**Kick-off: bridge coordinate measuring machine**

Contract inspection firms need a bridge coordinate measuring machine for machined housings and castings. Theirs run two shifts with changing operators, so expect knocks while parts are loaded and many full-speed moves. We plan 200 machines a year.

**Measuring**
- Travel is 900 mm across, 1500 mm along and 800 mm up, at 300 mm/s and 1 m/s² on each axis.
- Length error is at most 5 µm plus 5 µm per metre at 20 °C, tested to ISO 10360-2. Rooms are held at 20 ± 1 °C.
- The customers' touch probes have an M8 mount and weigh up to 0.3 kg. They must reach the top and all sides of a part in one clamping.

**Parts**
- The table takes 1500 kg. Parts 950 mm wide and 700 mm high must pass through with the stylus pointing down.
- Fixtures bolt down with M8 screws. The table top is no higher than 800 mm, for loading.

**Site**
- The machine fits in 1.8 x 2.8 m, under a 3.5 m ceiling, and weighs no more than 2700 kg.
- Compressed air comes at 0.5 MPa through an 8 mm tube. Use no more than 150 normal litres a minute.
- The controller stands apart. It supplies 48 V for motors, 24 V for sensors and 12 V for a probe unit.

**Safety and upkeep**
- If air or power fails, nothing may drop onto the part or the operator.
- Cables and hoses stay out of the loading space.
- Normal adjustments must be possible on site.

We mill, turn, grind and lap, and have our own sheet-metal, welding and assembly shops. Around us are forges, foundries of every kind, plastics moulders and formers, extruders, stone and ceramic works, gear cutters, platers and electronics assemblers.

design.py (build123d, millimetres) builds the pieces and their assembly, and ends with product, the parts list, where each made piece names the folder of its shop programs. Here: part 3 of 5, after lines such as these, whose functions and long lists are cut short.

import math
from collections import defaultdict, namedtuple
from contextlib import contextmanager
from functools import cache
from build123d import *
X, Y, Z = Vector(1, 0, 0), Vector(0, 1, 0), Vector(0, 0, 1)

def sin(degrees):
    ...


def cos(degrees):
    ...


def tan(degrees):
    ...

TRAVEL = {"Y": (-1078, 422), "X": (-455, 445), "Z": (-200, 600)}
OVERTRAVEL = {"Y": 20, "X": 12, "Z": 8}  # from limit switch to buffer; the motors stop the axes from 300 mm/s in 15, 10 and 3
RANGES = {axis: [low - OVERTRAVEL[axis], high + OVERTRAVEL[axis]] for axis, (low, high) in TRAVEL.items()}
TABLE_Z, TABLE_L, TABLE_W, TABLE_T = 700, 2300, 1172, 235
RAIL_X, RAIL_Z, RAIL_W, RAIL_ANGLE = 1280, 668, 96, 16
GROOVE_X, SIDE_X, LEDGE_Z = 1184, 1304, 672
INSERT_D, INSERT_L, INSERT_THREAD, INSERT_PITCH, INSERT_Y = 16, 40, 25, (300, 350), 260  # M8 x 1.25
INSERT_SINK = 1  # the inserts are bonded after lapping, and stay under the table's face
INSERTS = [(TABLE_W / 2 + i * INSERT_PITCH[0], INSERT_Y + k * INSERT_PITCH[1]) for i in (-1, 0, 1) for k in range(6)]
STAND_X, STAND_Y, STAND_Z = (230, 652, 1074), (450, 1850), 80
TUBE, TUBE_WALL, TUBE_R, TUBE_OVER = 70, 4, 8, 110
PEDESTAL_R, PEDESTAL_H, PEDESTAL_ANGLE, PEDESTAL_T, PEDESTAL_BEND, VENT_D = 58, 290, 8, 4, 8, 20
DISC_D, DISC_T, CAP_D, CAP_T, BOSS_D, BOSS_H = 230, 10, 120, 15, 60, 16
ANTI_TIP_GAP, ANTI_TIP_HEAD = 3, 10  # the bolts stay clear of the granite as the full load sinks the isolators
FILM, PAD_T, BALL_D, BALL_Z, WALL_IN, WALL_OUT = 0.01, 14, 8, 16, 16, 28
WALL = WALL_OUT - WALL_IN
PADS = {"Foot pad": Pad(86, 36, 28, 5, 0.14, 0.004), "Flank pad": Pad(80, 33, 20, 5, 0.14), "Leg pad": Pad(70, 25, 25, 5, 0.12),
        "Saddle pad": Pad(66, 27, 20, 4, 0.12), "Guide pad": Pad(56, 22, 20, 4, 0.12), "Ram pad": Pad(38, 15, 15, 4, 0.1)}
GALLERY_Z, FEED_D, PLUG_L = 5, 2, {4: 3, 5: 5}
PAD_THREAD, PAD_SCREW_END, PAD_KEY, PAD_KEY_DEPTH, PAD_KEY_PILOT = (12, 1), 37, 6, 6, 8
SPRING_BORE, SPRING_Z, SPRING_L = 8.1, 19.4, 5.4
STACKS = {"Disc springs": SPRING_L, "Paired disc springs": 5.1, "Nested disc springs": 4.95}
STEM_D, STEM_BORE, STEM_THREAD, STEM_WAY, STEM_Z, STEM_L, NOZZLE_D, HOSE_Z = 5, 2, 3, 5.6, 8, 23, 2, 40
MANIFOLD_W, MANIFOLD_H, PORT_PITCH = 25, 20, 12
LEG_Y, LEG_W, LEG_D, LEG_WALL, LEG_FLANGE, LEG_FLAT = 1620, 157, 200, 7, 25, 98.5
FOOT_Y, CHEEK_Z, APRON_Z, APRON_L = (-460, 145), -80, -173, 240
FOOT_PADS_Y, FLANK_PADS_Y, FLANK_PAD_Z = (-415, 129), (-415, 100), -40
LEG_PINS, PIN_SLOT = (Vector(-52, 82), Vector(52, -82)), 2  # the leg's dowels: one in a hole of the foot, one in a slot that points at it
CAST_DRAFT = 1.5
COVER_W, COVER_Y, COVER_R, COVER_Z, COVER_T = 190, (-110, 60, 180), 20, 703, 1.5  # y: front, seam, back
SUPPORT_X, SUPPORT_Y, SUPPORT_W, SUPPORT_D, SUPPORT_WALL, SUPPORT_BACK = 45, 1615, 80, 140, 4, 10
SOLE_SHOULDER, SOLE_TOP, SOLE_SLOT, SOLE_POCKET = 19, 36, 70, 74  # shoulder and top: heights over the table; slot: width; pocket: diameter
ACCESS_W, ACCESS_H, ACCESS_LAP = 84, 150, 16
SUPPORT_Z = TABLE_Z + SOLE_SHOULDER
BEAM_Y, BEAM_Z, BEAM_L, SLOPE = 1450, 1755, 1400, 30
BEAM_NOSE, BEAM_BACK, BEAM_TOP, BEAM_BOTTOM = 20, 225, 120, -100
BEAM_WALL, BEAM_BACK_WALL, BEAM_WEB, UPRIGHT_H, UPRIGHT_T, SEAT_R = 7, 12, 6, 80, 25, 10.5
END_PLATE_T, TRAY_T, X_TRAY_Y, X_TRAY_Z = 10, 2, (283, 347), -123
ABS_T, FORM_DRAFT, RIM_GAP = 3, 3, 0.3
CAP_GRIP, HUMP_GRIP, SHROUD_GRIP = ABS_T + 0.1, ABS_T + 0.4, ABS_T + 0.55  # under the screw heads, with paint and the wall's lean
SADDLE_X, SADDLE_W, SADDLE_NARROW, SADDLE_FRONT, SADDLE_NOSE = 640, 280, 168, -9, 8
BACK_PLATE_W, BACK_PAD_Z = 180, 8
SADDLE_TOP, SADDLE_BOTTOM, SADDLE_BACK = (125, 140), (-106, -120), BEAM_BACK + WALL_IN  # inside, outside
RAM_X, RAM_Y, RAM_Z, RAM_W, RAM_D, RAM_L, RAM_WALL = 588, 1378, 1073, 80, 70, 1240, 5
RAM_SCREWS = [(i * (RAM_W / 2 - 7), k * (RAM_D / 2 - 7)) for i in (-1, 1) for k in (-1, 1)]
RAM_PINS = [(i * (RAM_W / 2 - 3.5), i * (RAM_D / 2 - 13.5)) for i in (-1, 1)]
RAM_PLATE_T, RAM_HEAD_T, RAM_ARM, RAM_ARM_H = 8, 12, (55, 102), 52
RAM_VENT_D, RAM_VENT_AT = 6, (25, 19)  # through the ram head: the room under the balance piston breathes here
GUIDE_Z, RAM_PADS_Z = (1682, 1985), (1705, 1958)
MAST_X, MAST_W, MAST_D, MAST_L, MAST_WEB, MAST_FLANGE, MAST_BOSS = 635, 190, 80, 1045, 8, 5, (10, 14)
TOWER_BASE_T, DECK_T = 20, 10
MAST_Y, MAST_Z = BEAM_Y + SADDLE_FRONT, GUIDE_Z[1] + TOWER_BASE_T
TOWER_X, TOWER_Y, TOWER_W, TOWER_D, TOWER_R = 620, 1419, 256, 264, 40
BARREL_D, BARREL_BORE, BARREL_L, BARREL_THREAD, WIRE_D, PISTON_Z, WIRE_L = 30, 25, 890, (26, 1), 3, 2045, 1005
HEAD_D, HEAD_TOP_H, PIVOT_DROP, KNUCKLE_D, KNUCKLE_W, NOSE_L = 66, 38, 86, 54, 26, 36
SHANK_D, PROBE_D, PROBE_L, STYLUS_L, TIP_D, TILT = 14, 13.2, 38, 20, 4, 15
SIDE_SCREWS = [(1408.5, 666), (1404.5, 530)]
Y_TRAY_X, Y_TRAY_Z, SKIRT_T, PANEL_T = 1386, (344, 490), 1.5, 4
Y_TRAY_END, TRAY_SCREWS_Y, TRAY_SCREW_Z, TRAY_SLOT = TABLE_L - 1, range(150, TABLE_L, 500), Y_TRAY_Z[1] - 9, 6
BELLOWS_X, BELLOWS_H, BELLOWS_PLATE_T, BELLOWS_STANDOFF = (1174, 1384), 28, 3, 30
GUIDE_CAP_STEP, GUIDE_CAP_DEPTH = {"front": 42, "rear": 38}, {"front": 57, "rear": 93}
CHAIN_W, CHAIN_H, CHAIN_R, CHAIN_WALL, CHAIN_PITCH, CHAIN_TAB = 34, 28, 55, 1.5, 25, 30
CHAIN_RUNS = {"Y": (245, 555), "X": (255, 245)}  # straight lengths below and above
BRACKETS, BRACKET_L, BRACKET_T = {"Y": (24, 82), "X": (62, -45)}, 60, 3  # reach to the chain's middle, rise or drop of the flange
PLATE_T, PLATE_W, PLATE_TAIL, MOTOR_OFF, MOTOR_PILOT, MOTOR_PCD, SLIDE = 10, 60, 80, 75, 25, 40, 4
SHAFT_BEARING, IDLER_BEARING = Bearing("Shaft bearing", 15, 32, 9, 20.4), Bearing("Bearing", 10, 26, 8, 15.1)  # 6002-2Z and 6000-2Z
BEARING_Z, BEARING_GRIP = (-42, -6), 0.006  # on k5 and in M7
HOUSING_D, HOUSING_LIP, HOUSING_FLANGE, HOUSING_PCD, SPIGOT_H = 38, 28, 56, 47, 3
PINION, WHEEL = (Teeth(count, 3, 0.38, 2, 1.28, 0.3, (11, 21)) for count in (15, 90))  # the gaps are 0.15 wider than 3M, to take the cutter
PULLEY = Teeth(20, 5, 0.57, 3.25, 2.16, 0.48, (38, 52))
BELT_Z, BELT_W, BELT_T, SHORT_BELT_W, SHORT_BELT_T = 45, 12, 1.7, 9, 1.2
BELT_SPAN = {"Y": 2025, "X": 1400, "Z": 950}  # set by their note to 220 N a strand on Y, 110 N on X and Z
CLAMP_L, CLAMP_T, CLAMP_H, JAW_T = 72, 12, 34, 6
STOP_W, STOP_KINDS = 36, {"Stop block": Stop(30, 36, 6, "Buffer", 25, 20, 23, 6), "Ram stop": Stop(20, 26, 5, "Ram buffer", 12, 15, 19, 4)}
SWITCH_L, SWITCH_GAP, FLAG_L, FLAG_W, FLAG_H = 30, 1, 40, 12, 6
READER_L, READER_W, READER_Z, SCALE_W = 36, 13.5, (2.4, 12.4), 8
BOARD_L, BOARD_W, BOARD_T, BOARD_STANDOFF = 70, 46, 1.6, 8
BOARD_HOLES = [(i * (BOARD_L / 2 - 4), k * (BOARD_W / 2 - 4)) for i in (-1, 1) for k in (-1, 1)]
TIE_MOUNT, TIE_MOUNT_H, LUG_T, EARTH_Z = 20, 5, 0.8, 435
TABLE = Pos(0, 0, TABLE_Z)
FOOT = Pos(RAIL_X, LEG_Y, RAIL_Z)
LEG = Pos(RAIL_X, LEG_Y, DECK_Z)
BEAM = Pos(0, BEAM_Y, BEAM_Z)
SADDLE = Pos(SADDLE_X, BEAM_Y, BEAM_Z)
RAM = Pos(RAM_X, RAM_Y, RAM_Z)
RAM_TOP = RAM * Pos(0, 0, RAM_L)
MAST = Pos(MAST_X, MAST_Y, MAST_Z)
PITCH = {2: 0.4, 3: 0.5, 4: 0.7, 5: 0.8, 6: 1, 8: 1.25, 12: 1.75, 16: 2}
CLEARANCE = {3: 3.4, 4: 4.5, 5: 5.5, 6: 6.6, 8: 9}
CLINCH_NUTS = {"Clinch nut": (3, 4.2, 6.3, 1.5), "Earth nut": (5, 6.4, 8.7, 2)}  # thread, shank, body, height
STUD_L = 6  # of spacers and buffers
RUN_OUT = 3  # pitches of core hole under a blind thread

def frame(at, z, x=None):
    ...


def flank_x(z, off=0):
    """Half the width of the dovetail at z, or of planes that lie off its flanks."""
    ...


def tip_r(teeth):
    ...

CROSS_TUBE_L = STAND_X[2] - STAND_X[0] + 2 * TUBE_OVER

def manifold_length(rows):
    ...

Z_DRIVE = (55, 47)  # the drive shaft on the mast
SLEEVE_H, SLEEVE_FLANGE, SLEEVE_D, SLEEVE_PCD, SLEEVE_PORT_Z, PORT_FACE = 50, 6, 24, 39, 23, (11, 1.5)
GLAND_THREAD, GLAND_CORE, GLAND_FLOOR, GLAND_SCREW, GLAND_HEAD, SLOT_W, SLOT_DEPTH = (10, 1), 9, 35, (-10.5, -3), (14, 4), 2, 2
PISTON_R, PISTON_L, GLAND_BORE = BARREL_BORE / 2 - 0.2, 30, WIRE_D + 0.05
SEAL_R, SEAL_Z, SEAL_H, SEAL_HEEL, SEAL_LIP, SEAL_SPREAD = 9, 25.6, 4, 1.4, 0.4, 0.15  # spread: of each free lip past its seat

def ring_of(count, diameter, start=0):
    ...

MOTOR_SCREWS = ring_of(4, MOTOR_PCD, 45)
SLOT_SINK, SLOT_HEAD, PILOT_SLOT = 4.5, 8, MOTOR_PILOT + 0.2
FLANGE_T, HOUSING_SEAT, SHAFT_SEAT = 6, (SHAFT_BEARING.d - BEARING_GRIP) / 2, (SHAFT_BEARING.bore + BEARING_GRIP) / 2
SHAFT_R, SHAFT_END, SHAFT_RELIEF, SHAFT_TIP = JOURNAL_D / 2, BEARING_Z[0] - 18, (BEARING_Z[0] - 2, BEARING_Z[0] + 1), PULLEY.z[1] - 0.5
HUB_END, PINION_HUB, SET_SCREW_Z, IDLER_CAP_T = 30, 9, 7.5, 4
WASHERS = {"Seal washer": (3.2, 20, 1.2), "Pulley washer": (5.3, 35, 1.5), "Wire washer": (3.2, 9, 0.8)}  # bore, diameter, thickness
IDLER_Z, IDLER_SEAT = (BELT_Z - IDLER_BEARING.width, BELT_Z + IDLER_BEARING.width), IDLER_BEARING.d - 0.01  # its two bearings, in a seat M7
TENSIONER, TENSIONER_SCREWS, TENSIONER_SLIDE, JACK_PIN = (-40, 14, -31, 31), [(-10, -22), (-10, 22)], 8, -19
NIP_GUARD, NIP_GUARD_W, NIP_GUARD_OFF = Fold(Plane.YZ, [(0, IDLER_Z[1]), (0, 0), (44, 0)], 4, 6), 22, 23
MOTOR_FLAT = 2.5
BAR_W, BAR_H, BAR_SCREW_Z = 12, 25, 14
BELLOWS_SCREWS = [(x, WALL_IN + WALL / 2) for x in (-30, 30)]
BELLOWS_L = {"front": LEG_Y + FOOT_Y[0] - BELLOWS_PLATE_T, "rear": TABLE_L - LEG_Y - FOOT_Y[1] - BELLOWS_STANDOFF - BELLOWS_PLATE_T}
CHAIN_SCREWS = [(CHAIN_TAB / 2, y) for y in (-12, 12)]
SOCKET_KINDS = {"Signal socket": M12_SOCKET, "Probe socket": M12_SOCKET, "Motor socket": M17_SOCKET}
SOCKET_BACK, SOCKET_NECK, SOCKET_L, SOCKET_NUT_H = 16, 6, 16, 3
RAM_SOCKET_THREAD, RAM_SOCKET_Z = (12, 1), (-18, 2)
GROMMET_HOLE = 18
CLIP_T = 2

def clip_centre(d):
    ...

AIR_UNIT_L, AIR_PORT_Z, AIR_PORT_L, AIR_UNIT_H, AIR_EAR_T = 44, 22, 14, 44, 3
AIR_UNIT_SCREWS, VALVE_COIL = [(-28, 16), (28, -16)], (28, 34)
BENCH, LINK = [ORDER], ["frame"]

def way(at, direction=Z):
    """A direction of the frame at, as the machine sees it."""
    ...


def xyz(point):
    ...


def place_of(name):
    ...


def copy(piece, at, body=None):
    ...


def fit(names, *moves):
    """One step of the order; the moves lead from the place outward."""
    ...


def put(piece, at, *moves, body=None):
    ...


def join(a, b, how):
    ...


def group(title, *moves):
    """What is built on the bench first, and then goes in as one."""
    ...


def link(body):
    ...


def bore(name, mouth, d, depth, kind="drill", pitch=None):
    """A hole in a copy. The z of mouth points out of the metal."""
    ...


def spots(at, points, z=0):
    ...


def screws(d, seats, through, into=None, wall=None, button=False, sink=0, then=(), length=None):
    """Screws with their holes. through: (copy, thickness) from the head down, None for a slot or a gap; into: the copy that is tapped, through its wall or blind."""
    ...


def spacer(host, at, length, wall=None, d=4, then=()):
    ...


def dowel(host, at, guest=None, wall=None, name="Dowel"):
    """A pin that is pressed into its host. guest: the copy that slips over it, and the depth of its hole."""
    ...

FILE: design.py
def air_bearing(name, host, at, hose_way, way_out, springs=None, drop=20):
    """A pad with its screw, nut, ball and feed. at lies on the guide face, z toward the wall and x toward the stem. Gives the elbow.

    The screws of sprung pads are set to a depth gauge and locked on the bench. On the machine the fixed screws opposite,
    which face outward, are run in: that takes up the springs and squares the axis.
    """
    size = PADS[name]
    stem_at, outside, inward = at * Pos(size.stem, 0, 0), at * Pos(0, 0, WALL_OUT), (way(at) * -drop, way_out)
    bore(host, outside, PAD_THREAD[0], WALL, "tap", PAD_THREAD[1])
    bore(host, stem_at * Pos(0, 0, WALL_OUT), STEM_WAY, WALL)
    put("Preload screw" if springs else "Pad screw", at * Pos(0, 0, STACKS[springs] - SPRING_L if springs else 0))
    put("Pad nut", outside)
    if springs:
        put(springs, at * Pos(0, 0, SPRING_Z), *inward)
    put("Ball", at * Pos(0, 0, BALL_Z), *inward)
    with group("air pad", *inward):
        pad, gallery, plug_l = put(name, at), at * frame((size.d / 2, 0, GALLERY_Z), X), PLUG_L[size.plug]
        bore(pad, stem_at * Pos(0, 0, PAD_T), STEM_D + 0.05, PAD_T - STEM_Z, "flat")
        bore(pad, stem_at * Pos(0, 0, PAD_T), FEED_D, PAD_T - GALLERY_Z)
        bore(pad, gallery, size.plug - PITCH[size.plug], size.d / 2 + NOZZLE_D)
        bore(pad, gallery, size.plug, plug_l + 1.5, "blind tap")
        bore(pad, at * Pos(0, 0, FILM) * FLIP, NOZZLE_D + 0.05, GALLERY_Z)
        join(put("Nozzle", at * Pos(0, 0, 0.3), way(at) * -10), pad, "glue")
        join(put(f"Set screw M{size.plug}x{plug_l}", gallery * Pos(0, 0, -0.2)), pad, "glue")  # anaerobic sealant on the thread
        stem = join(put("Air stem", stem_at * Pos(0, 0, STEM_Z)), pad, "glue")
        bore(stem, stem_at * Pos(0, 0, STEM_Z + STEM_L), STEM_THREAD, 5, "blind tap")
    return put("Elbow", frame((stem_at * Pos(0, 0, HOSE_Z)).position, way(at), hose_way), way(at) * 9)


def air_manifold(name, host, at, wall, *sides):
    """The inlet lies at +x. sides: the hose at each port on +y and on -y, 0 for a plug. Gives the inlet and the two rows of fittings."""
    rows, port_z = len(sides[0]), HOSE_Z - WALL_OUT
    half, outlets = manifold_length(rows) / 2, []
    with group("manifold", way(at) * 40):
        bar = put(name, at)
        mouth = at * frame((half, 0, port_z), X)
        bore(bar, mouth, 9, 2 * half - 12)
        bore(bar, mouth, 10, 7, "blind tap", 1)
        inlet = put("Inlet fitting", mouth)
        for side, hoses in zip((1, -1), sides):
            ports = [at * frame(((k - (rows - 1) / 2) * PORT_PITCH, side * MANIFOLD_W / 2, port_z), Y * side) for k in range(rows)]
            for port in ports:
                bore(bar, port, 5, MANIFOLD_W / 2 - 3, "tap")
            outlets.append([copy(f"Fitting {hose}" if hose else "Port plug", port) for hose, port in zip(hoses, ports)])
            fit(outlets[-1], way(ports[0]) * 20)
    screws(4, spots(at, [(half - 12, 8.5), (5 - half, -8.5)], MANIFOLD_H), [(bar, MANIFOLD_H)], host, wall)
    return inlet, *outlets


def limit_switch(host, outside, wall=WALL, reach=WALL_OUT - FLAG_H - SWITCH_GAP):
    bore(host, outside, 8, wall, "tap", 1)
    switch = put("Limit switch", outside * Pos(0, 0, -reach))
    put("Switch nut", outside)
    return switch


def read_head(host, at, *moves):
    """at lies on the scale's face, with x along the lead."""
    shim, head = put("Reader shim", at * Pos(0, 0, READER_Z[1]), *moves), put("Read head", at, *moves)
    screws(3, spots(at, [(-9, 0), (9, 0)], WALL_OUT), [(host, WALL), (shim, WALL_IN - READER_Z[1])], head)
    return head


def scale_tape(axis, host, head_at, along):
    return join(put(f"{axis} scale", Pos(along * sum(TRAVEL[axis]) / 2) * head_at), host, "glue")


def switch_cam(host, edge, wall=None):
    """edge: where the switch stands at the end of travel, with x toward the buffer."""
    at = edge * Pos(FLAG_L / 2, 0, 0)
    screws(4, spots(at, [(-10, 0), (10, 0)], FLAG_H), [(put("Switch cam", at), FLAG_H)], host, wall, sink=4)


def end_stop(axis, slide, host, face, wall=None):
    """face: where the buffer's tip lies over the host, with x toward the slide."""
    kind = "Ram stop" if axis == "Z" else "Stop block"
    size = STOP_KINDS[kind]
    at = face * Pos(-size.buffer_l - size.length / 2, 0, 0)
    block = put(kind, at, way(at) * 8, way(at, X) * 60)
    screws(size.screw, spots(at, [(2, -10), (2, 10)], size.height), [(block, size.height)], host, wall, sink=size.height / 2 + 1)
    seat = at * frame((size.length / 2, 0, size.buffer_z), X)
    bore(block, seat, size.stud, STUD_L + 2, "blind tap")
    STOPS.append({"joint": axis, "at": RANGES[axis][way(face, X).dot(AXES[axis][2]) < 0], "between": [slide, put(size.buffer, seat)]})


def axis_board(host, at, wall):
    for seat in spots(at, BOARD_HOLES):
        spacer(host, seat, BOARD_STANDOFF, wall, 3)
    board = put("Axis board", at * Pos(0, 0, BOARD_STANDOFF))
    screws(3, spots(at, BOARD_HOLES, BOARD_STANDOFF + BOARD_T), [(None, BOARD_T)], button=True)
    return board


def bearing(size, at, inner_body, outer_body, side=1):
    rings = [copy(f"{size.name} inner ring", at, inner_body), copy(f"{size.name} outer ring", at, outer_body)]
    fit(rings, way(at) * 70 * side)
    return rings


def belt_drive(axis, host, size, side, wall=None):
    """Motor, 6:1 belt stage, shaft in its housing, and the pulley of the axis belt. The screws that turn with them are set with thread locker."""
    at, shaft_body, rotor_body, kit = DRIVE_AT[axis], f"{axis} shaft", f"{axis} rotor", DRIVES[axis]
    motor_at, out = at * Pos(0, side * MOTOR_OFF, 0), way(at)
    with group(f"{axis} drive", *([out * 150] if wall else [out * 2, way(at, X) * 160])):
        plate = put("Drive plate" if side > 0 else "Tower drive plate", at)
        bore(plate, at * FLIP, HOUSING_D, SPIGOT_H, "flat")
        bore(plate, at * FLIP, HOUSING_LIP, PLATE_T)
        with group("drive shaft", out * -70):
            housing = put("Bearing housing", at)
            with group("shaft with bearings", out * 70):  # pressed onto the shaft by the inner rings, then into the housing by the outer ones
                shaft = put("Drive shaft", at, body=shaft_body)
                upper = bearing(SHAFT_BEARING, at * Pos(0, 0, BEARING_Z[1]), shaft_body, None, -1)
                put("Inner spacer", at, out * -70, body=shaft_body)
                put("Bearing spacer", at, out * -70)
                lower = bearing(SHAFT_BEARING, at * Pos(0, 0, BEARING_Z[0]), shaft_body, None, -1)
                put("Shaft nut", at * Pos(0, 0, BEARING_Z[0]) * FLIP, body=shaft_body)
            for inner, outer in (lower, upper):
                join(inner, shaft, "press")
                join(outer, housing, "press")
        screws(4, spots(at * FLIP, ring_of(4, HOUSING_PCD, 45), FLANGE_T), [(housing, FLANGE_T)], plate, PLATE_T)
        with link(shaft_body):
            put("Key", at, way(at, X) * 10)
            kit["wheel"], kit["pulley"] = put("Belt wheel", at, out * 50), put("Drive pulley", at, out * 50)
            put("Pulley washer", at * Pos(0, 0, PULLEY.z[1]))
            top = PULLEY.z[1] + WASHERS["Pulley washer"][2]
            screws(5, [at * Pos(0, 0, top)], [(None, top - SHAFT_TIP)], shaft, button=True)
        with group("motor", out * -40):
            kit["motor"] = [copy(f"{size} motor", motor_at), copy(f"{size} motor rotor", motor_at, rotor_body)]
            fit(kit["motor"], out * 40)
            kit["pinion"] = put("Pinion", motor_at, out * 50, body=rotor_body)
            bore(kit["pinion"], motor_at * frame((PINION_HUB, 0, SET_SCREW_Z), X), 3, PINION_HUB - MOTOR_FLAT, "tap")
            put("Set screw M3x6", motor_at * frame((MOTOR_FLAT + 6, 0, SET_SCREW_Z), X), body=rotor_body)
        screws(4, spots(motor_at, MOTOR_SCREWS, PLATE_T), [(None, PLATE_T)], kit["motor"][0], sink=SLOT_SINK)
        kit["short belt"] = copy("Motor belt", at * Pos(0, 0, sum(WHEEL.z) / 2) * Rot(0, 0, -90 * side))
        BENCH[-1].append({"put": [kit["short belt"]], "in_place": "wound"})
    screws(6, spots(at, [(x, y) for x in (-55, -71) for y in (-22, 22)], PLATE_T), [(plate, PLATE_T)], host, wall, sink=6)


def belt_idler(axis, host, wall=None, pin_wall=None):
    at, body = DRIVE_AT[axis] * Pos(-BELT_SPAN[axis], 0, 0), f"{axis} idler"
    dowel(host, at * Pos(JACK_PIN, 0, 0), wall=pin_wall or wall)
    with group(f"{axis} idler", way(at) * 40):
        slide, post = put("Tensioner", at), put("Idler post", at)
        with group("idler wheel", way(at) * 40):
            idler = DRIVES[axis]["idler"] = put("Idler", at, body=body)
            for z in (IDLER_Z[0], BELT_Z):
                join(bearing(IDLER_BEARING, at * Pos(0, 0, z), None, body)[1], idler, "press")
        put("Idler cap", at * Pos(0, 0, IDLER_Z[1]))
        bore(slide, at * Pos(0, 0, PLATE_T), 6, PLATE_T, "tap")
        put("Screw M6x55", at * Pos(0, 0, IDLER_Z[1] + IDLER_CAP_T), way(at) * 60)
        bore(slide, at * frame((TENSIONER[0], 0, PLATE_T / 2), -X), 5, 16, "tap")
        put("Set screw M5x20", at * frame((JACK_PIN - 3 - 20, 0, PLATE_T / 2), -X))
    screws(6, spots(at, TENSIONER_SCREWS, PLATE_T), [(None, PLATE_T)], host, wall)


def axis_belt(axis, slide, where, side):
    """An open length of belt, laid round both wheels; its ends meet in the clamp."""
    at, kit = DRIVE_AT[axis], DRIVES[axis]
    kit["belt"], kit["side"] = copy(f"{axis} belt", at * Pos(0, 0, BELT_Z), AXES[axis][0]), side
    BENCH[-1].append({"put": [kit["belt"]], "in_place": "threaded"})
    strand = at * Pos(-where, 0, BELT_Z) * Rot(0, 0, 90 - 90 * side) * Pos(0, tip_r(PULLEY), 0)
    block = strand * Pos(0, BELT_T + CLAMP_T / 2, 0)
    clamp = put("Belt clamp", block)
    screws(5, spots(block, [(-8, 0), (28, 0)], CLAMP_H / 2), [(clamp, CLAMP_H)], slide, WALL)
    kit["jaw"] = put("Belt jaw", strand * frame((0, 0, 0), Y, X), way(at) * 40)
    screws(4, spots(place_of(kit["jaw"]) * FLIP, [(x, y) for x in (-18, 18) for y in (-12, 12)], JAW_T), [(kit["jaw"], JAW_T), (None, BELT_T)], clamp, CLAMP_T)


def clinch_nuts(tray, seats, name="Clinch nut"):
    for seat in seats:
        bore(tray, seat, CLINCH_NUTS[name][1], TRAY_T)
        join(put(name, seat * Pos(0, 0, -TRAY_T) * FLIP), tray, "press")


def energy_chain(axis, tray, at, out):
    """The chain on its tray, with the bracket on its moving end. Gives the bracket and its screw seats."""
    fixed, moving = AXES[axis][:2]
    (below, above), (reach, rise) = CHAIN_RUNS[axis], BRACKETS[axis]
    end = at * Pos(above - below, 0, 2 * CHAIN_R)
    clinch_nuts(tray, spots(at, CHAIN_SCREWS))
    chain = put(f"{axis} energy chain", at, Z * 30, out * -100 if axis == "X" else out * 100)
    screws(3, spots(at, CHAIN_SCREWS, CHAIN_WALL), [(chain, CHAIN_WALL), (None, TRAY_T)], wall=2, button=True)
    bracket_at = frame((end * Pos(BRACKET_L / 2, 0, 0)).position - out * reach, Z, out.cross(Z))
    with link(moving):
        bracket = put(f"{axis} chain bracket", bracket_at, way(at, X) * 80)
        screws(3, spots(end, CHAIN_SCREWS, CHAIN_WALL), [(chain, CHAIN_WALL)], bracket, BRACKET_T, button=True)
        tie_mount(f"{axis} chain top", bracket, end * Pos(CHAIN_TIE, 0, 0), CHAIN_H / 2)
    tie_mount(f"{axis} chain foot", tray, at * Pos(CHAIN_TIE, 0, 0), CHAIN_H / 2)
    SLINGS.append([chain, fixed, moving])  # it rolls in a U between its two ends
    return bracket, [frame(bracket_at.position + out * BRACKET_T + way(at, X) * x + Z * (rise - math.copysign(13, rise)), out) for x in (-18, 6)]


def tie_mount(title, host, at, height):
    """A stuck-on mount; the bundle runs along x, with its middle at height."""
    TIES[title] = {"tie": join(put("Tie mount", at, way(at) * 12), host, "glue"), "at": xyz(at * Pos(0, 0, height)), "along": xyz(way(at, X))}


def cable_clip(title, host, at, d, post=0, wall=None):
    """A P-clip, on a spacer if post gives its length; the bundle runs along x."""
    if post:
        spacer(host, at, post, wall)
    seat = at * Pos(0, 0, post)
    TIES[title] = {"by": put(f"Cable clip {d}", seat), "at": xyz(seat * Pos(0, *clip_centre(d))), "along": xyz(way(at, X))}
    return screws(4, [seat * Pos(0, 0, CLIP_T)], [(None, CLIP_T)], None if post else host, button=True)[0]


def on_slope(side, x, s, off=0, along=X):
    """A frame over the beam's upper (1) or lower (-1) slope, s from its sharp corner and x from the saddle's middle."""
    normal = Vector(0, -sin(SLOPE), side * cos(SLOPE))
    return SADDLE * frame(X * x + up_slope(side) * s + normal * off, normal, along)


def up_slope(side):
    return Vector(0, cos(SLOPE), side * sin(SLOPE))


def on_back(x, z, off=0, along=X):
    """A frame over the beam's back face."""
    return SADDLE * frame((x, BEAM_BACK + off, z), Y, along)


def on_ram(face, z, aside=0, off=0, along=Z):
    """A frame over a face of the ram."""
    half = abs(face.X) * RAM_W / 2 + abs(face.Y) * RAM_D / 2
    return frame(Vector(RAM_X, RAM_Y, z) + face * (half + off) + Z.cross(face) * aside, face, along)


def on_flank(side, y, along):
    """A frame on the dovetail's outer (1) or inner (-1) flank."""
    return FOOT * frame((side * flank_x(FLANK_PAD_Z), y, FLANK_PAD_Z), (side * cos(RAIL_ANGLE), 0, -sin(RAIL_ANGLE)), along)


def on_side(y, z, off=0, along=Y):
    """A frame over the granite's right face."""
    return frame((SIDE_X + off, y, z), X, along)


def on_leg(x, z, along=Z):
    """A frame on the drive leg's back."""
    return frame((RAIL_X + x, LEG_Y + LEG_FLAT, z), Y, along)


def on_panel(x, z):
    return frame((x, TABLE_L + PANEL_T, z), Y, -X)


FLIP = Rot(180, 0, 0)
AXES = {"Y": ("frame", "bridge", Y), "X": ("bridge", "carriage", X), "Z": ("carriage", "ram", Z)}
Y_BELT_Z, Y_FLAG_Z, Y_SCALE_Z, Y_SWITCH = 525, 556, 578, 105
X_BELT_Z, X_FLAG_Z, X_STOP_Z, X_SWITCH, CHAIN_TIE = 88, 58, 20, 75, 45
LEG_HOSE_Z = 42  # through the leg's front and back
DRIVE_AT = {"Y": on_side(TABLE_L + 35, Y_BELT_Z), "X": on_back(BEAM_L + 45 - SADDLE_X, X_BELT_Z), "Z": MAST * frame((Z_DRIVE[0], 0, Z_DRIVE[1]), -Y, -Z)}
READER_AT = {"Y": on_side(LEG_Y + 70, Y_SCALE_Z), "X": on_slope(-1, 50, 50), "Z": on_ram(X, GUIDE_Z[0] + 30, 27, along=-Z)}
DRIVES, TIES, SLINGS, STOPS, FEEDS, READERS, SWITCHES, BOARDS = defaultdict(dict), {}, [], [], {}, {}, {}, {}

# The stand: a welded frame with five pedestals. Three carry the granite, and two more catch it if it tips.
PEDESTALS = [(STAND_X[0], STAND_Y[0]), (STAND_X[2], STAND_Y[0]), (STAND_X[1], STAND_Y[1]), (STAND_X[0], STAND_Y[1]), (STAND_X[2], STAND_Y[1])]
CAP_Z = STAND_Z + TUBE / 2 + DISC_T + PEDESTAL_H
spine = put("Spine tube", Pos(STAND_X[1], sum(STAND_Y) / 2, STAND_Z) * Rot(0, 0, 90))
cross_tubes = {y: join(put("Cross tube", Pos(STAND_X[1], y, STAND_Z), Z * 100), spine, "weld") for y in STAND_Y}
for x, y in PEDESTALS:
    under = Pos(x, y, STAND_Z - TUBE / 2) * FLIP
    bore(cross_tubes[y], under, 20, TUBE_WALL)
    bore(join(put("Foot boss", under), cross_tubes[y], "weld"), under * Pos(0, 0, BOSS_H), 16, BOSS_H, "tap")
    disc = join(put("Pedestal base", Pos(x, y, STAND_Z + TUBE / 2)), cross_tubes[y], "weld")
    cone = join(put("Pedestal", Pos(x, y, CAP_Z - PEDESTAL_T) * FLIP, Z * 40), disc, "weld")
    bore(join(put("Pedestal cap", Pos(x, y, CAP_Z)), cone, "weld"), Pos(x, y, CAP_Z + CAP_T), 16, CAP_T, "tap")
for y, tube in cross_tubes.items():
    for side in (-1, 1):
        join(put("Tube plug", frame((STAND_X[1] + side * CROSS_TUBE_L / 2, y, STAND_Z), X * side, Y)), tube, "press")
for x, y in PEDESTALS:
    put("Nut M16", Pos(x, y, STAND_Z - TUBE / 2 - BOSS_H) * FLIP)
    put("Levelling foot", Pos(x, y, 0), Z * -70)
isolators = [put("Isolator", Pos(x, y, CAP_Z + CAP_T)) for x, y in PEDESTALS[:3]]
for x, y in PEDESTALS[3:]:
    put("Nut M16", Pos(x, y, CAP_Z + CAP_T))
    put("Anti-tip bolt", Pos(x, y, TABLE_Z - TABLE_T - ANTI_TIP_GAP - ANTI_TIP_HEAD), Z * 50)

# The table. The threads and the pin hole in its sides are steel bushes that its maker bonds in; they are drawn as part of the stone
table = put("Table", TABLE, Z * 300)
for isolator in isolators:
    join(table, isolator, "rests")
inserts = [join(copy("Table insert", seat), table, "glue") for seat in spots(TABLE, INSERTS, -INSERT_SINK)]
for insert in inserts:
    bore(table, place_of(insert) * Pos(0, 0, INSERT_SINK), INSERT_D + 0.2, INSERT_L + INSERT_SINK)
    bore(insert, place_of(insert), 8, INSERT_THREAD, "blind tap")
fit(inserts, Z * 50)
scale_tape("Y", table, READER_AT["Y"], Y)
# The temperature sensors sit where no metal cover shuts their radio in: this one under the stone, two behind ABS, and the part's in the open.
join(put("Temperature sensor", Pos(1260, TABLE_L / 2, TABLE_Z - TABLE_T) * FLIP), table, "glue")

# The drive leg on its foot slides onto the dovetail from the rear.
with link("bridge"), group("drive leg", Y * 1200):
    foot = put("Foot", FOOT)
    with group("leg casting", Z * 100):
        leg = put("Drive leg", LEG)
        dowel(leg, LEG * Pos(LEG_PINS[0]) * FLIP, (foot, WALL))
        dowel(leg, LEG * Pos(LEG_PINS[1]) * FLIP)
    screws(8, spots(LEG * FLIP, [(x, y) for x in (-28, 28) for y in (-82, 82)], WALL), [(foot, WALL)], leg, then=[Z * -200])
    # The undercut flanks turn each stack's 840 N into 460 N of hold-down: no pad comes off its load at the drive's peak force.
    for title, side in (("inner", -1), ("outer", 1)):
        for end, y, inward in zip(("front", "rear"), FLANK_PADS_Y, (Y, -Y)):
            rise = Vector(side * sin(RAIL_ANGLE), 0, cos(RAIL_ANGLE))
            FEEDS[f"{title} {end}"] = air_bearing("Flank pad", foot, on_flank(side, y, inward), rise, inward * -100, "Nested disc springs" if side < 0 else None)
    for end, y in zip(("front", "rear"), FOOT_PADS_Y):
        FEEDS[f"foot {end}"] = air_bearing("Foot pad", foot, FOOT * frame((0, y, 0), Z, -X), Y, Y * math.copysign(120, y), drop=15.5)
    READERS["Y"] = read_head(foot, READER_AT["Y"], X * -30)
    SWITCHES["Y"] = [limit_switch(foot, on_side(LEG_Y + y, Y_FLAG_Z, WALL_OUT)) for y in (-Y_SWITCH, Y_SWITCH)]
    for side in (-1, 1):
        bore(leg, LEG * frame((0, side * LEG_D / 2, LEG_HOSE_Z), Y * side), 18, LEG_WALL + 2)
    Y_AIR = air_manifold("Manifold", leg, on_leg(-28, 930, -Z), LEG_WALL, (4, 4, 4, 4), (6, 4, 4, 4))
    BOARDS["Y"] = axis_board(leg, on_leg(-18, 1200, -X), LEG_WALL)
    for title, z, height in (("leg foot", 785, 17.5), ("leg low", 1080, 17), ("leg middle", 1330, 15.5), ("leg top", 1540, 15.5)):
        tie_mount(title, leg, on_leg(45, z), height)
    bars = [put("Cover bar", LEG * Pos(0, y, 0)) for y in (-445, -215)]
    for bar in bars:
        screws(4, spots(place_of(bar), [(-35, 0), (35, 0)], BAR_H), [(bar, BAR_H)], foot, WALL)
        bore(bar, place_of(bar) * frame((0, -BAR_W / 2, HOSE_Z - WALL_OUT), -Y), 14, BAR_W)
    tie_mount("deck", foot, LEG * Pos(0, -260, 0) * Rot(0, 0, 90), 9.5)
    cable_clip("heel", foot, FOOT * frame((flank_x(-23, WALL_IN + WALL / 2), FOOT_Y[1], -23), Y, Z), 23)
    tie_mount("apron", foot, on_side(LEG_Y + 25, Y_SCALE_Z, WALL_OUT), 6.6)

# The service panel with its air units
panel = put("Service panel", Pos(RAIL_X, TABLE_L, RAIL_Z), Y * 150)
screws(6, [on_panel(x, z) for x, z in ((760, 505), (1070, 505), (1140, 640), (1240, 500))], [(panel, PANEL_T)], table, button=True)
SOCKETS, AIR_UNITS, PRESSURE_SWITCHES = {}, {}, {}
GROMMETS = {"air": (1319, 362), "motor": (1368, 470)}
for x, z in GROMMETS.values():
    bore(panel, on_panel(x, z), GROMMET_HOLE, PANEL_T)
    put("Grommet", on_panel(x, z))
for piece, x, z in (("Filter regulator", 780, 420), ("Fine filter", 890, 420), ("Air valve", 1030, 424), ("Balance regulator", 1030, 370)):
    unit = AIR_UNITS[piece] = put(piece, on_panel(x, z))
    screws(4, spots(on_panel(x, z), AIR_UNIT_SCREWS, AIR_EAR_T), [(unit, AIR_EAR_T)], panel, PANEL_T)
    gauge_port = on_panel(x, z) * Pos(0, 0, AIR_UNIT_H)
    bore(unit, gauge_port, 5, 6, "blind tap")
    if piece == "Filter regulator":
        put("Pressure gauge", gauge_port)
    else:
        PRESSURE_SWITCHES[piece] = put("Pressure switch", gauge_port)
junction = put("Junction box", on_panel(975, 506))
seats = spots(place_of(junction), [(-52, 0), (52, 0)], AIR_EAR_T)
screws(4, seats, [(junction, AIR_EAR_T)], panel, PANEL_T)
for seat in seats:
    bore(table, seat * Pos(0, 0, -AIR_EAR_T - PANEL_T), 6, 4)
tie_mount("panel", panel, on_panel(1200, 366), 11)
cable_clip("Y motor clip", panel, on_panel(1250, 472), 7, 35, PANEL_T)
bore(table, frame((1250, TABLE_L, 472), Y), 6, 4)

# The Y drive, with cams for the limit switches, buffers and the cable tray
for side, end in zip((-1, 1), TRAVEL["Y"]):
    switch_cam(table, on_side(LEG_Y + end + side * Y_SWITCH, Y_FLAG_Z, along=Y * side))
    end_stop("Y", foot, table, on_side(LEG_Y + end + side * (APRON_L / 2 + OVERTRAVEL["Y"]), Y_BELT_Z, along=Y * -side))
belt_drive("Y", table, "Large", 1)
belt_idler("Y", table)
with link("bridge"):
    axis_belt("Y", foot, 790, -1)
Y_CHAIN = frame((SIDE_X + WALL_OUT + BRACKETS["Y"][0], 1285, Y_TRAY_Z[0] + TRAY_T), Z, Y)
with group("table tray", Z * -200):
    table_tray = put("Table tray", Pos(SIDE_X, Y_TRAY_END, Y_TRAY_Z[0]) * Rot(0, 0, -90))
    skirt_seats = [frame((Y_TRAY_X, y, Y_TRAY_Z[0] + 18), X) for y in TRAY_SCREWS_Y]
    clinch_nuts(table_tray, skirt_seats)
    tray_earth = frame((SIDE_X, 2200, EARTH_Z), -X)
    clinch_nuts(table_tray, [tray_earth], "Earth nut")
    bracket, seats = energy_chain("Y", table_tray, Y_CHAIN, X)
    for title, y in (("tray rear", 800), ("tray middle", 420)):
        tie_mount(title, table_tray, Y_CHAIN * Pos(y, 0, 0), CHAIN_H / 2)
tray_seats = [on_side(y, TRAY_SCREW_Z, TRAY_T) for y in TRAY_SCREWS_Y]
bore(table_tray, tray_seats[-1], CLEARANCE[6], TRAY_T)
screws(6, tray_seats, [(None, TRAY_T)], table, button=True)
with link("bridge"):
    screws(5, seats, [(bracket, BRACKET_T)], foot, WALL, button=True)

# The support leg
SUPPORT = Pos(SUPPORT_X, SUPPORT_Y, TABLE_Z)
with link("bridge"), group("support leg", Z * 100):
    support = put("Support leg", Pos(SUPPORT_X, SUPPORT_Y, SUPPORT_Z))
    with group("sole", Z * -60):
        sole = put("Sole", SUPPORT)
        FEEDS["support"] = air_bearing("Leg pad", sole, SUPPORT * Rot(0, 0, 90), -X, Z * -20)
    seats = [SUPPORT * frame((SUPPORT_W / 2, y, WALL_OUT), X) for y in (-46, 46)]
    screws(5, seats, [(support, SUPPORT_WALL)], sole, button=True)

# The carriage is closed round the beam on the bench, and the beam is then laid on the legs.
with link("bridge"), group("beam", Z * 400):
    beam = put("Beam", BEAM)
    scale_tape("X", beam, READER_AT["X"], X)
    bore(beam, BEAM * Pos(SUPPORT_X, 195, BEAM_BOTTOM) * FLIP, 12, 18)
    with link("carriage"), group("carriage", Y * -300):
        saddle = put("Saddle", SADDLE)
        for title, side, x, s, stem, hose in (("nose left", 1, -122, 58, X, X), ("nose right", 1, 114, 58, up_slope(1), -X), ("top", 1, 0, 180, X, -up_slope(1)),
                                              ("under left", -1, -51, 148, X, -up_slope(-1)), ("under right", -1, 51, 148, -X, -up_slope(-1))):
            pad = "Flank pad" if title == "top" else "Saddle pad"  # the top one alone takes the tower's pitch when the bridge brakes
            FEEDS[title] = air_bearing(pad, saddle, on_slope(side, x, s, along=stem), hose, X * math.copysign(200, x))
        READERS["X"] = read_head(saddle, READER_AT["X"], X * 80)
        X_AIR = air_manifold("Manifold", saddle, on_slope(1, 38, 122.5, WALL_OUT), WALL, (4, 4, 4, 4), (4, 0, 6, 4))
        with group("ram guide", Y * -80):
            guide = put("Ram guide", Pos(RAM_X, RAM_Y, GUIDE_Z[0]))
            low, high = RAM_PADS_Z
            for title, face, z, aside in (("front low left", -Y, low, -20), ("front low right", -Y, low, 20), ("front high", -Y, high, 0), ("left low", -X, low, 0),
                                          ("left high", -X, high, 0), ("right low", X, low, 0), ("right high", X, high, 0), ("rear low", Y, low, 0), ("rear high", Y, high, 0)):
                inward = Z if z == low else -Z
                stem = X if face == Y else inward
                FEEDS[title] = air_bearing("Ram pad", guide, on_ram(face, z, aside, along=stem), Y * -inward.Z if face == X else stem, inward * -60,
                                           "Disc springs" if face in (X, Y) else None)
            READERS["Z"] = read_head(guide, READER_AT["Z"], Z * -60)
            Z_AIR = air_manifold("Long manifold", guide, on_ram(X, 1850, off=WALL_OUT, along=-Z), WALL, (4, 4, 0, 4, 4, 4), (4, 4, 4, 4, 4, 4))
            for aside in (-24, 26):
                dowel(guide, on_ram(Y, BEAM_Z, aside, WALL_OUT), (saddle, SADDLE_NOSE - SADDLE_FRONT), WALL)
        seats = [on_ram(Y, BEAM_Z + z, aside, WALL_IN) * FLIP for aside, z in ((-38, -13), (-38, 13), (14, -13), (38, 13))]
        screws(8, seats, [(guide, WALL)], saddle, SADDLE_NOSE - SADDLE_FRONT, then=[Y * -120])
        for seat in seats:  # for screw and driver
            bore(guide, seat * Pos(0, 0, RAM_D + WALL_IN + WALL_OUT), 14, WALL)
    with link("carriage"):
        with group("back plate", Y * 60):
            back_plate = put("Back plate", SADDLE * Pos(0, SADDLE_BACK, 0))
            # With 1260 N these hold the overhanging tower on all five fixed pads, at the peak force of X or Y.
            for title, x, stem, hose in (("back left", -58, X, Z * 2 - X), ("back right", 58, -X, Z * 2 + X), ("back middle", 0, X, Z + X)):
                FEEDS[title] = air_bearing("Guide pad", back_plate, on_back(x, BACK_PAD_Z, along=stem), hose, Y * -20, "Paired disc springs")
            SWITCHES["X"] = [limit_switch(back_plate, on_back(x, X_FLAG_Z, WALL_OUT)) for x in (-X_SWITCH, X_SWITCH)]
        screws(6, [on_back(x, sum(z) / 2, WALL_OUT) for x in (-70, 0, 70) for z in (SADDLE_TOP, SADDLE_BOTTOM)], [(back_plate, WALL)], saddle)

with link("bridge"):
    for name, middle, xs, thickness in ((leg, RAIL_X, (-50, 0, 50), UPRIGHT_T), (support, SUPPORT_X, (-20, 20), SUPPORT_BACK)):
        screws(8, [BEAM * frame((middle + x, BEAM_BACK + thickness, z), Y) for x in xs for z in (-65, -35)], [(name, thickness)], beam, BEAM_BACK_WALL)
    for name, x, thickness, pin in ((leg, RAIL_X + 25, UPRIGHT_T, "Long dowel"), (support, SUPPORT_X, SUPPORT_BACK, "Dowel")):
        dowel(beam, BEAM * frame((x, BEAM_BACK, -50), Y), (name, thickness), BEAM_BACK_WALL, pin)
    for side, end in zip((-1, 1), TRAVEL["X"]):
        switch_cam(beam, on_back(end + side * X_SWITCH, X_FLAG_Z, along=X * side), BEAM_BACK_WALL)
        end_stop("X", back_plate, beam, on_back(end + side * (BACK_PLATE_W / 2 + OVERTRAVEL["X"]), X_STOP_Z, along=X * -side), BEAM_BACK_WALL)
    end_plates = {}
    for title, x, side in (("left", -END_PLATE_T, -1), ("right", BEAM_L, 1)):
        end_plates[title] = put("Beam end plate", BEAM * Plane.YZ.offset(x).location, X * side * 40)
        seats = [BEAM * frame((x + END_PLATE_T * (side > 0), y, z), X * side) for y, z in ((34, 0), (201, 105), (195, -91))]
        screws(6, seats, [(end_plates[title], END_PLATE_T)], beam)
    join(put("Temperature sensor", BEAM * frame((-END_PLATE_T, 140, 30), -X, Y)), end_plates["left"], "glue")
    belt_drive("X", beam, "Small", 1)
    belt_idler("X", beam, pin_wall=BEAM_BACK_WALL)
    # Of the belts' wheels, only this idler lies outside a closed cover.
    guard = put("Nip guard", DRIVE_AT["X"] * Pos(NIP_GUARD_OFF - BELT_SPAN["X"], 0, 0) * Rot(0, 0, -90))
    screws(4, spots(place_of(guard), [(0, 24), (0, 36)], NIP_GUARD.thickness), [(guard, NIP_GUARD.thickness)], beam, BEAM_BACK_WALL, button=True)
    with link("carriage"):
        axis_belt("X", back_plate, DRIVE_AT["X"].position.X - SADDLE_X, 1)
    tray_seats = [BEAM * frame((x, BEAM_BACK, z), Y, X) for x in (50, 1340) for z in (-9, 47)]
    for seat in tray_seats:
        spacer(beam, seat, 120, BEAM_BACK_WALL, 6)
    X_CHAIN = BEAM * Pos(690, BEAM_BACK + WALL_OUT + BRACKETS["X"][0], X_TRAY_Z + TRAY_T)
    with group("beam tray", Y * 150):
        beam_tray = put("Beam tray", BEAM)
        bracket, seats = energy_chain("X", beam_tray, X_CHAIN, Y)
        for title, x in (("beam tray end", 490), ("beam tray middle", 270)):
            tie_mount(title, beam_tray, X_CHAIN * Pos(x, 0, 0), CHAIN_H / 2)
        tie_mount("beam end", beam_tray, BEAM * frame((1335, X_TRAY_Y[1] - TRAY_T, -43), -Y, X), 10)
    screws(6, [seat * Pos(0, 0, 120 + TRAY_T) for seat in tray_seats], [(beam_tray, TRAY_T)], button=True)
    with link("carriage"):
        screws(5, seats, [(bracket, BRACKET_T)], back_plate, WALL, button=True)
    for seat in seats:  # for the driver
        bore(beam_tray, frame((seat.position.X, BEAM_Y + X_TRAY_Y[1], seat.position.Z), Y), 12, TRAY_T)

# The tower, the ram and its air balance
MAST_SCREWS = [(x * (MAST_W - MAST_BOSS[0]) / 2, y) for x in (-1, 1) for y in (MAST_BOSS[1] / 2, MAST_D - MAST_BOSS[1] / 2)]
RAM_HEAD_Z = RAM_TOP.position.Z
with link("carriage"):
    with group("tower", Z * 100):
        mast, tower_base = put("Mast", MAST), put("Tower base", Pos(TOWER_X, TOWER_Y, GUIDE_Z[1]), Z * -40)
        screws(5, [seat * FLIP for seat in spots(MAST, MAST_SCREWS, -TOWER_BASE_T)], [(tower_base, TOWER_BASE_T)], mast)
    corners = [(i * (RAM_W / 2 + 20), k * (RAM_D / 2 + 20)) for i in (-1, 1) for k in (-1, 1)]
    screws(6, spots(Pos(RAM_X, RAM_Y, MAST_Z), corners), [(tower_base, TOWER_BASE_T)], guide)
    belt_drive("Z", mast, "Brake", -1, MAST_WEB)
    SWITCHES["Z"] = [limit_switch(mast, frame((MAST_X + x, MAST_Y + MAST_WEB, RAM_HEAD_Z + edge + end), Y), MAST_WEB, MAST_WEB + WALL_IN - SWITCH_GAP)
                     for x, edge, end in zip((-23, 40), (0, RAM_ARM_H), TRAVEL["Z"])]
    end_stop("Z", "Ram head-1", mast, frame((RAM_X - 22, MAST_Y, RAM_HEAD_Z + RANGES["Z"][0]), -Y, Z), MAST_WEB)
    for title, z, height in (("mast low", 2210, 11.5), ("mast middle", 2490, 11.5), ("mast top", 2823, 6.6)):
        tie_mount(title, mast, frame((MAST_X + 68, MAST_Y + MAST_WEB, z), Y, Z), height)

with link("ram"), group("ram", Z * 2000):
    ram = put("Ram", RAM)
    scale_tape("Z", ram, READER_AT["Z"], -Z)
    join(put("Temperature sensor", on_ram(-Y, RAM_HEAD_Z - 30)), ram, "glue")  # it stays above the tower's base at the lowest Z
    ram_head = put("Ram head", RAM_TOP)
    screws(4, spots(RAM_TOP, RAM_SCREWS, RAM_HEAD_T), [(ram_head, RAM_HEAD_T)], ram)
    SLEEVE_AT = RAM_TOP * Pos(0, 0, RAM_HEAD_T)
    bore(ram_head, SLEEVE_AT, BARREL_D + 0.4, RAM_HEAD_T)
    bore(ram_head, SLEEVE_AT * Pos(*RAM_VENT_AT), RAM_VENT_D, RAM_HEAD_T)
    SOCKETS["ram"] = put("Ram socket", SLEEVE_AT * Pos(25, -19))
    bore(ram_head, place_of(SOCKETS["ram"]), RAM_SOCKET_THREAD[0], RAM_HEAD_T, "tap", RAM_SOCKET_THREAD[1])
    with group("balance cylinder", Z * 950):
        barrel = put("Barrel", RAM_TOP)
        bore(barrel, RAM_TOP, BARREL_THREAD[0], 15, "blind tap", BARREL_THREAD[1])
        with link("carriage"), group("piston", Z * -1700):
            piston_top = Pos(RAM_X, RAM_Y, PISTON_Z + PISTON_L)
            put("Balance wire", piston_top * Pos(0, 0, -10))
            put("Nut M3", piston_top * Pos(0, 0, WASHERS["Seal washer"][2]), Z * -20)
            put("Seal washer", piston_top, Z * -20)
            with group("piston with seal", Z * -20):
                bore(put("Piston", Pos(RAM_X, RAM_Y, PISTON_Z)), piston_top, WIRE_D, 12, "blind tap")
                put("Piston seal", Pos(RAM_X, RAM_Y, PISTON_Z + SEAL_Z))
        sleeve = join(put("Barrel sleeve", SLEEVE_AT, Z * 800), barrel, "glue")  # anaerobic sealant on the thread
        bore(sleeve, SLEEVE_AT * Pos(0, 0, SLEEVE_H), GLAND_THREAD[0], SLEEVE_H - GLAND_FLOOR - RUN_OUT * GLAND_THREAD[1], "blind tap", GLAND_THREAD[1])
        join(put("Wire guide", SLEEVE_AT * Pos(0, 0, SLEEVE_H), Z * 800), sleeve, "glue")  # sealed likewise
    screws(4, spots(SLEEVE_AT, ring_of(3, SLEEVE_PCD), SLEEVE_FLANGE), [(sleeve, SLEEVE_FLANGE)], ram_head, RAM_HEAD_T)
    port = SLEEVE_AT * frame((-SLEEVE_D / 2, 0, SLEEVE_PORT_Z), -X)
    bore(sleeve, port, *PORT_FACE, "flat")  # for the fitting's gasket
    bore(sleeve, port, 5, SLEEVE_D / 2 - 1.6, "tap")
    BALANCE_PORT = put("Fitting 6", port * Pos(0, 0, -PORT_FACE[1]))
    cable_clip("ram", ram_head, RAM_TOP * frame((-RAM_W / 2, 5, RAM_HEAD_T / 2), -X, -Z), 12, 20)

with link("carriage"):
    # The wire finds its own line in a wide hole, and is then clamped between two nuts.
    below, anchor = Pos(RAM_X, RAM_Y, MAST_Z + MAST_L) * FLIP, Pos(RAM_X, RAM_Y, MAST_Z + MAST_L + DECK_T)
    on_washer = Pos(0, 0, WASHERS["Wire washer"][2])
    put("Nut M3", below * on_washer, Z * 40)
    put("Wire washer", below, Z * 40)
    tower_top = put("Tower top", Pos(TOWER_X, TOWER_Y, MAST_Z + MAST_L))
    screws(5, spots(MAST, MAST_SCREWS, MAST_L + DECK_T), [(tower_top, DECK_T)], mast)
    bore(tower_top, anchor, WIRE_D + 2, DECK_T)
    put("Wire washer", anchor)
    put("Nut M3", anchor * on_washer)
    end_stop("Z", ram_head, mast, frame((RAM_X - 22, MAST_Y, RAM_HEAD_Z + RAM_HEAD_T + RANGES["Z"][1]), -Y, -Z), MAST_WEB)
    belt_idler("Z", mast, MAST_WEB)
    bore(tower_top, MAST * Pos(Z_DRIVE[0], -PLATE_T / 2, MAST_L + DECK_T), 10, DECK_T)  # for the key of the jack screw
    with link("ram"):
        axis_belt("Z", ram_head, RAM_HEAD_Z + RAM_ARM_H - CLAMP_L / 2 - DRIVE_AT["Z"].position.Z, -1)
    cable_clip("loop", mast, frame((MAST_X - MAST_W / 2, MAST_Y + 26, 2545), -X, Z), 12, 15, MAST_FLANGE)
    BOARD_PLATE = SADDLE * frame((95, SADDLE_FRONT, -5), -Y, X)
    board_plate = put("Board plate", BOARD_PLATE)
    screws(4, spots(BOARD_PLATE, [(-20, 5), (20, 5)], STUD_L), [(board_plate, STUD_L)], saddle, button=True)
    for axis, z in (("X", 0), ("Z", 52)):
        BOARDS[axis] = axis_board(board_plate, BOARD_PLATE * Pos(0, z, STUD_L), STUD_L)

# The sockets come on their cables. Screws for the earth leads, posts for the carriage cover and the last cable clips follow; then the harnesses are laid.
for title, piece, x, z in (("Y sensors", "Signal socket", 1345, 362), ("X sensors", "Signal socket", 1371, 362), ("Z sensors", "Signal socket", 1319, 389),
                           ("probe", "Probe socket", 1345, 389), ("Y motor", "Motor socket", 1371, 389), ("X motor", "Motor socket", 1319, 416),
                           ("Z motor", "Motor socket", 1345, 416)):
    size = SOCKET_KINDS[piece]
    bore(panel, on_panel(x, z), size.neck + 0.3, PANEL_T)
    SOCKETS[title] = put(piece, on_panel(x, z), Y * -30, Z * 40, X * 150)
    bore(put(size.nut, on_panel(x, z)), on_panel(x, z) * FLIP, size.neck, SOCKET_NUT_H, "tap", size.pitch)
EARTHS = {title: screws(5, [at * Pos(0, 0, LUG_T)], [(None, LUG_T)], host, wall, button=True, length=length)[0] for title, host, at, wall, length in (
    ("stand", f"Pedestal cap-{len(PEDESTALS)}", Pos(STAND_X[2], STAND_Y[1] + 45, CAP_Z + CAP_T), CAP_T, 10),
    ("panel", panel, frame((1190, TABLE_L, EARTH_Z), -Y), PANEL_T, 6))}
EARTHS["tray"] = screws(5, [tray_earth * Pos(0, 0, LUG_T)], [(None, LUG_T + TRAY_T)], wall=2, button=True)[0]
SHROUD_POST_Y = RAM_Y - 50
with link("carriage"):
    shroud_seats = {side: [frame((RAM_X + side * (RAM_W / 2 + WALL_OUT), SHROUD_POST_Y, z), X * side, Y) for z in (1700, 1750)] for side in (-1, 1)}
    for side, seats in shroud_seats.items():
        for seat in seats:
            spacer(guide, seat, 100 + 50 * side)
    cable_clip("carriage front", guide, on_ram(X, 1775, SHROUD_POST_Y - RAM_Y + 2, WALL_OUT, -Z), 14, 90)
    tie_mount("saddle crown", saddle, SADDLE * Pos(44, SADDLE_BACK, SADDLE_TOP[1]) * Rot(CAST_DRAFT, 0, 90) * Pos(-14, 0, 0), 9.5)
    flank = Vector(cos(CAST_DRAFT), -sin(CAST_DRAFT), 0)
    for title, middle, along in (("saddle back", SADDLE * Pos(0, SADDLE_BACK - 12, sum(SADDLE_TOP) / 2), Y),
                                 ("saddle top", on_slope(1, 0, 180, WALL_IN + WALL / 2), up_slope(1)), ("saddle nose", on_slope(1, 0, 55, WALL_IN + WALL / 2), up_slope(1))):
        edge = SADDLE_W / 2 - (BEAM_Y + SADDLE_BACK - middle.position.Y) * tan(CAST_DRAFT)
        WIRED_AFTER = cable_clip(title, saddle, frame(middle.position + X * edge, flank, along - flank * flank.dot(along)), 19)
with link("bridge"):
    cover = put("Access cover", SUPPORT * frame((-SUPPORT_W / 2, 0, SOLE_SHOULDER), -X, -Y))
    seats = spots(place_of(cover), [(side * (ACCESS_W + ACCESS_LAP) / 2, z) for side in (-1, 1) for z in (28, ACCESS_H - 10)], COVER_T)
    screws(4, seats, [(cover, COVER_T)], support, SUPPORT_WALL, button=True)

# The probe head, with the plate that closes the ram
HEAD_AT = RAM * Pos(0, 0, -RAM_PLATE_T)
PIVOT = HEAD_AT * Pos(0, 0, -PIVOT_DROP)
PROBE_AT = PIVOT * Rot(0, -TILT, 0) * Pos(0, 0, -NOSE_L)
with link("ram"):
    with group("probe head", Z * -40):
        HEAD = [copy("Head mount", HEAD_AT), copy("Head body", PIVOT, "head"), copy("Head knuckle", PIVOT * Rot(0, -TILT, 0), "probe")]
        fit(HEAD, Z * 40)
        ram_plate = put("Ram plate", RAM)
        bore(ram_plate, RAM, SHANK_D + 0.02, RAM_PLATE_T, "ream")
        screws(3, spots(RAM, ring_of(3, 36)), [(ram_plate, RAM_PLATE_T)], HEAD[0])
        for seat in spots(RAM, RAM_PINS):
            dowel(ram_plate, seat, (ram, 6), RAM_PLATE_T, "Small dowel")
    screws(4, spots(HEAD_AT * FLIP, RAM_SCREWS), [(ram_plate, RAM_PLATE_T)], ram, sink=4, then=[Z * -200])
with link("probe"):
    bore(HEAD[2], PROBE_AT * FLIP, 8, 7, "blind tap")
    probe = put("Probe", PROBE_AT, way(PROBE_AT) * -20)
    bore(probe, PROBE_AT * Pos(0, 0, -PROBE_L) * FLIP, 2, 4, "blind tap")
    stylus = put("Stylus", PROBE_AT * Pos(0, 0, -PROBE_L), way(PROBE_AT) * -20)

# The guide housing: end plate, bellows, side cover, skirt and caps
front_plate = put("Guide end plate", Pos(RAIL_X, 0, RAIL_Z), Y * -40)
screws(6, [frame((x, -PANEL_T, z), -Y) for x, z in ((1140, 600), (1170, 500), (1270, 540))], [(front_plate, PANEL_T)], table, button=True)
with link("bridge"):
    toe = FOOT * Pos(0, FOOT_Y[0], 0)
    heel = FOOT * Pos(0, FOOT_Y[1] + BELLOWS_STANDOFF, 0) * Rot(0, 0, 180)
    for x, z in BELLOWS_SCREWS:
        spacer(foot, FOOT * frame((x, FOOT_Y[1], z), Y), BELLOWS_STANDOFF)
    bellows_plates = []
    for at, host in ((toe, foot), (heel, None)):
        bellows_plates.append(put("Bellows plate", at))
        screws(4, [at * frame((x, -BELLOWS_PLATE_T, z), -Y) for x, z in BELLOWS_SCREWS], [(bellows_plates[-1], BELLOWS_PLATE_T)], host, button=True)
for piece, y, fixed, moving in zip(("Front bellows", "Rear bellows"), (0, TABLE_L - BELLOWS_L["rear"]), (front_plate, panel), bellows_plates):
    bellows = put(piece, Pos(RAIL_X, y, LEDGE_Z), body="bridge")
    join(join(bellows, fixed, "glue"), moving, "glue")  # the end frames peel off self-adhesive hook-and-loop strips
    SLINGS.append([bellows, "bridge", "frame"])
skirt = put("Skirt", Pos(Y_TRAY_X + SKIRT_T, 0, Y_TRAY_Z[0]), X * 120)
screws(3, [seat * Pos(0, 0, SKIRT_T) for seat in skirt_seats], [(skirt, SKIRT_T), (None, TRAY_T)], wall=2, button=True)
side_cover = put("Side cover", Pos(RAIL_X, 0, RAIL_Z), X * 80)
for plate, y, side in ((front_plate, -PANEL_T, -1), (panel, TABLE_L + PANEL_T, 1)):
    screws(4, [frame((x, y, z), Y * side) for x, z in SIDE_SCREWS], [(plate, PANEL_T)], side_cover, button=True)
for end, rim, face, side in (("front", 0, -PANEL_T, -1), ("rear", TABLE_L + PANEL_T, TABLE_L + PANEL_T, 1)):
    posts = [(1122, 680, GUIDE_CAP_STEP[end]), (1125, 480, GUIDE_CAP_DEPTH[end]), (1392, 560, GUIDE_CAP_DEPTH[end])]
    for x, z, depth in posts:
        spacer(front_plate if side < 0 else panel, frame((x, face, z), Y * side), depth - ABS_T - abs(face - rim), PANEL_T)
        if x < TABLE_W:
            bore(table, frame((x, face - side * PANEL_T, z), Y * side), 6, 4)
    cap = put(f"{end.capitalize()} guide cap", Pos(RAIL_X, rim, RAIL_Z), Y * side * 120)
    screws(4, [frame((x, rim + side * (depth - ABS_T + CAP_GRIP), z), Y * side) for x, z, depth in posts], [(cap, CAP_GRIP)], button=True)
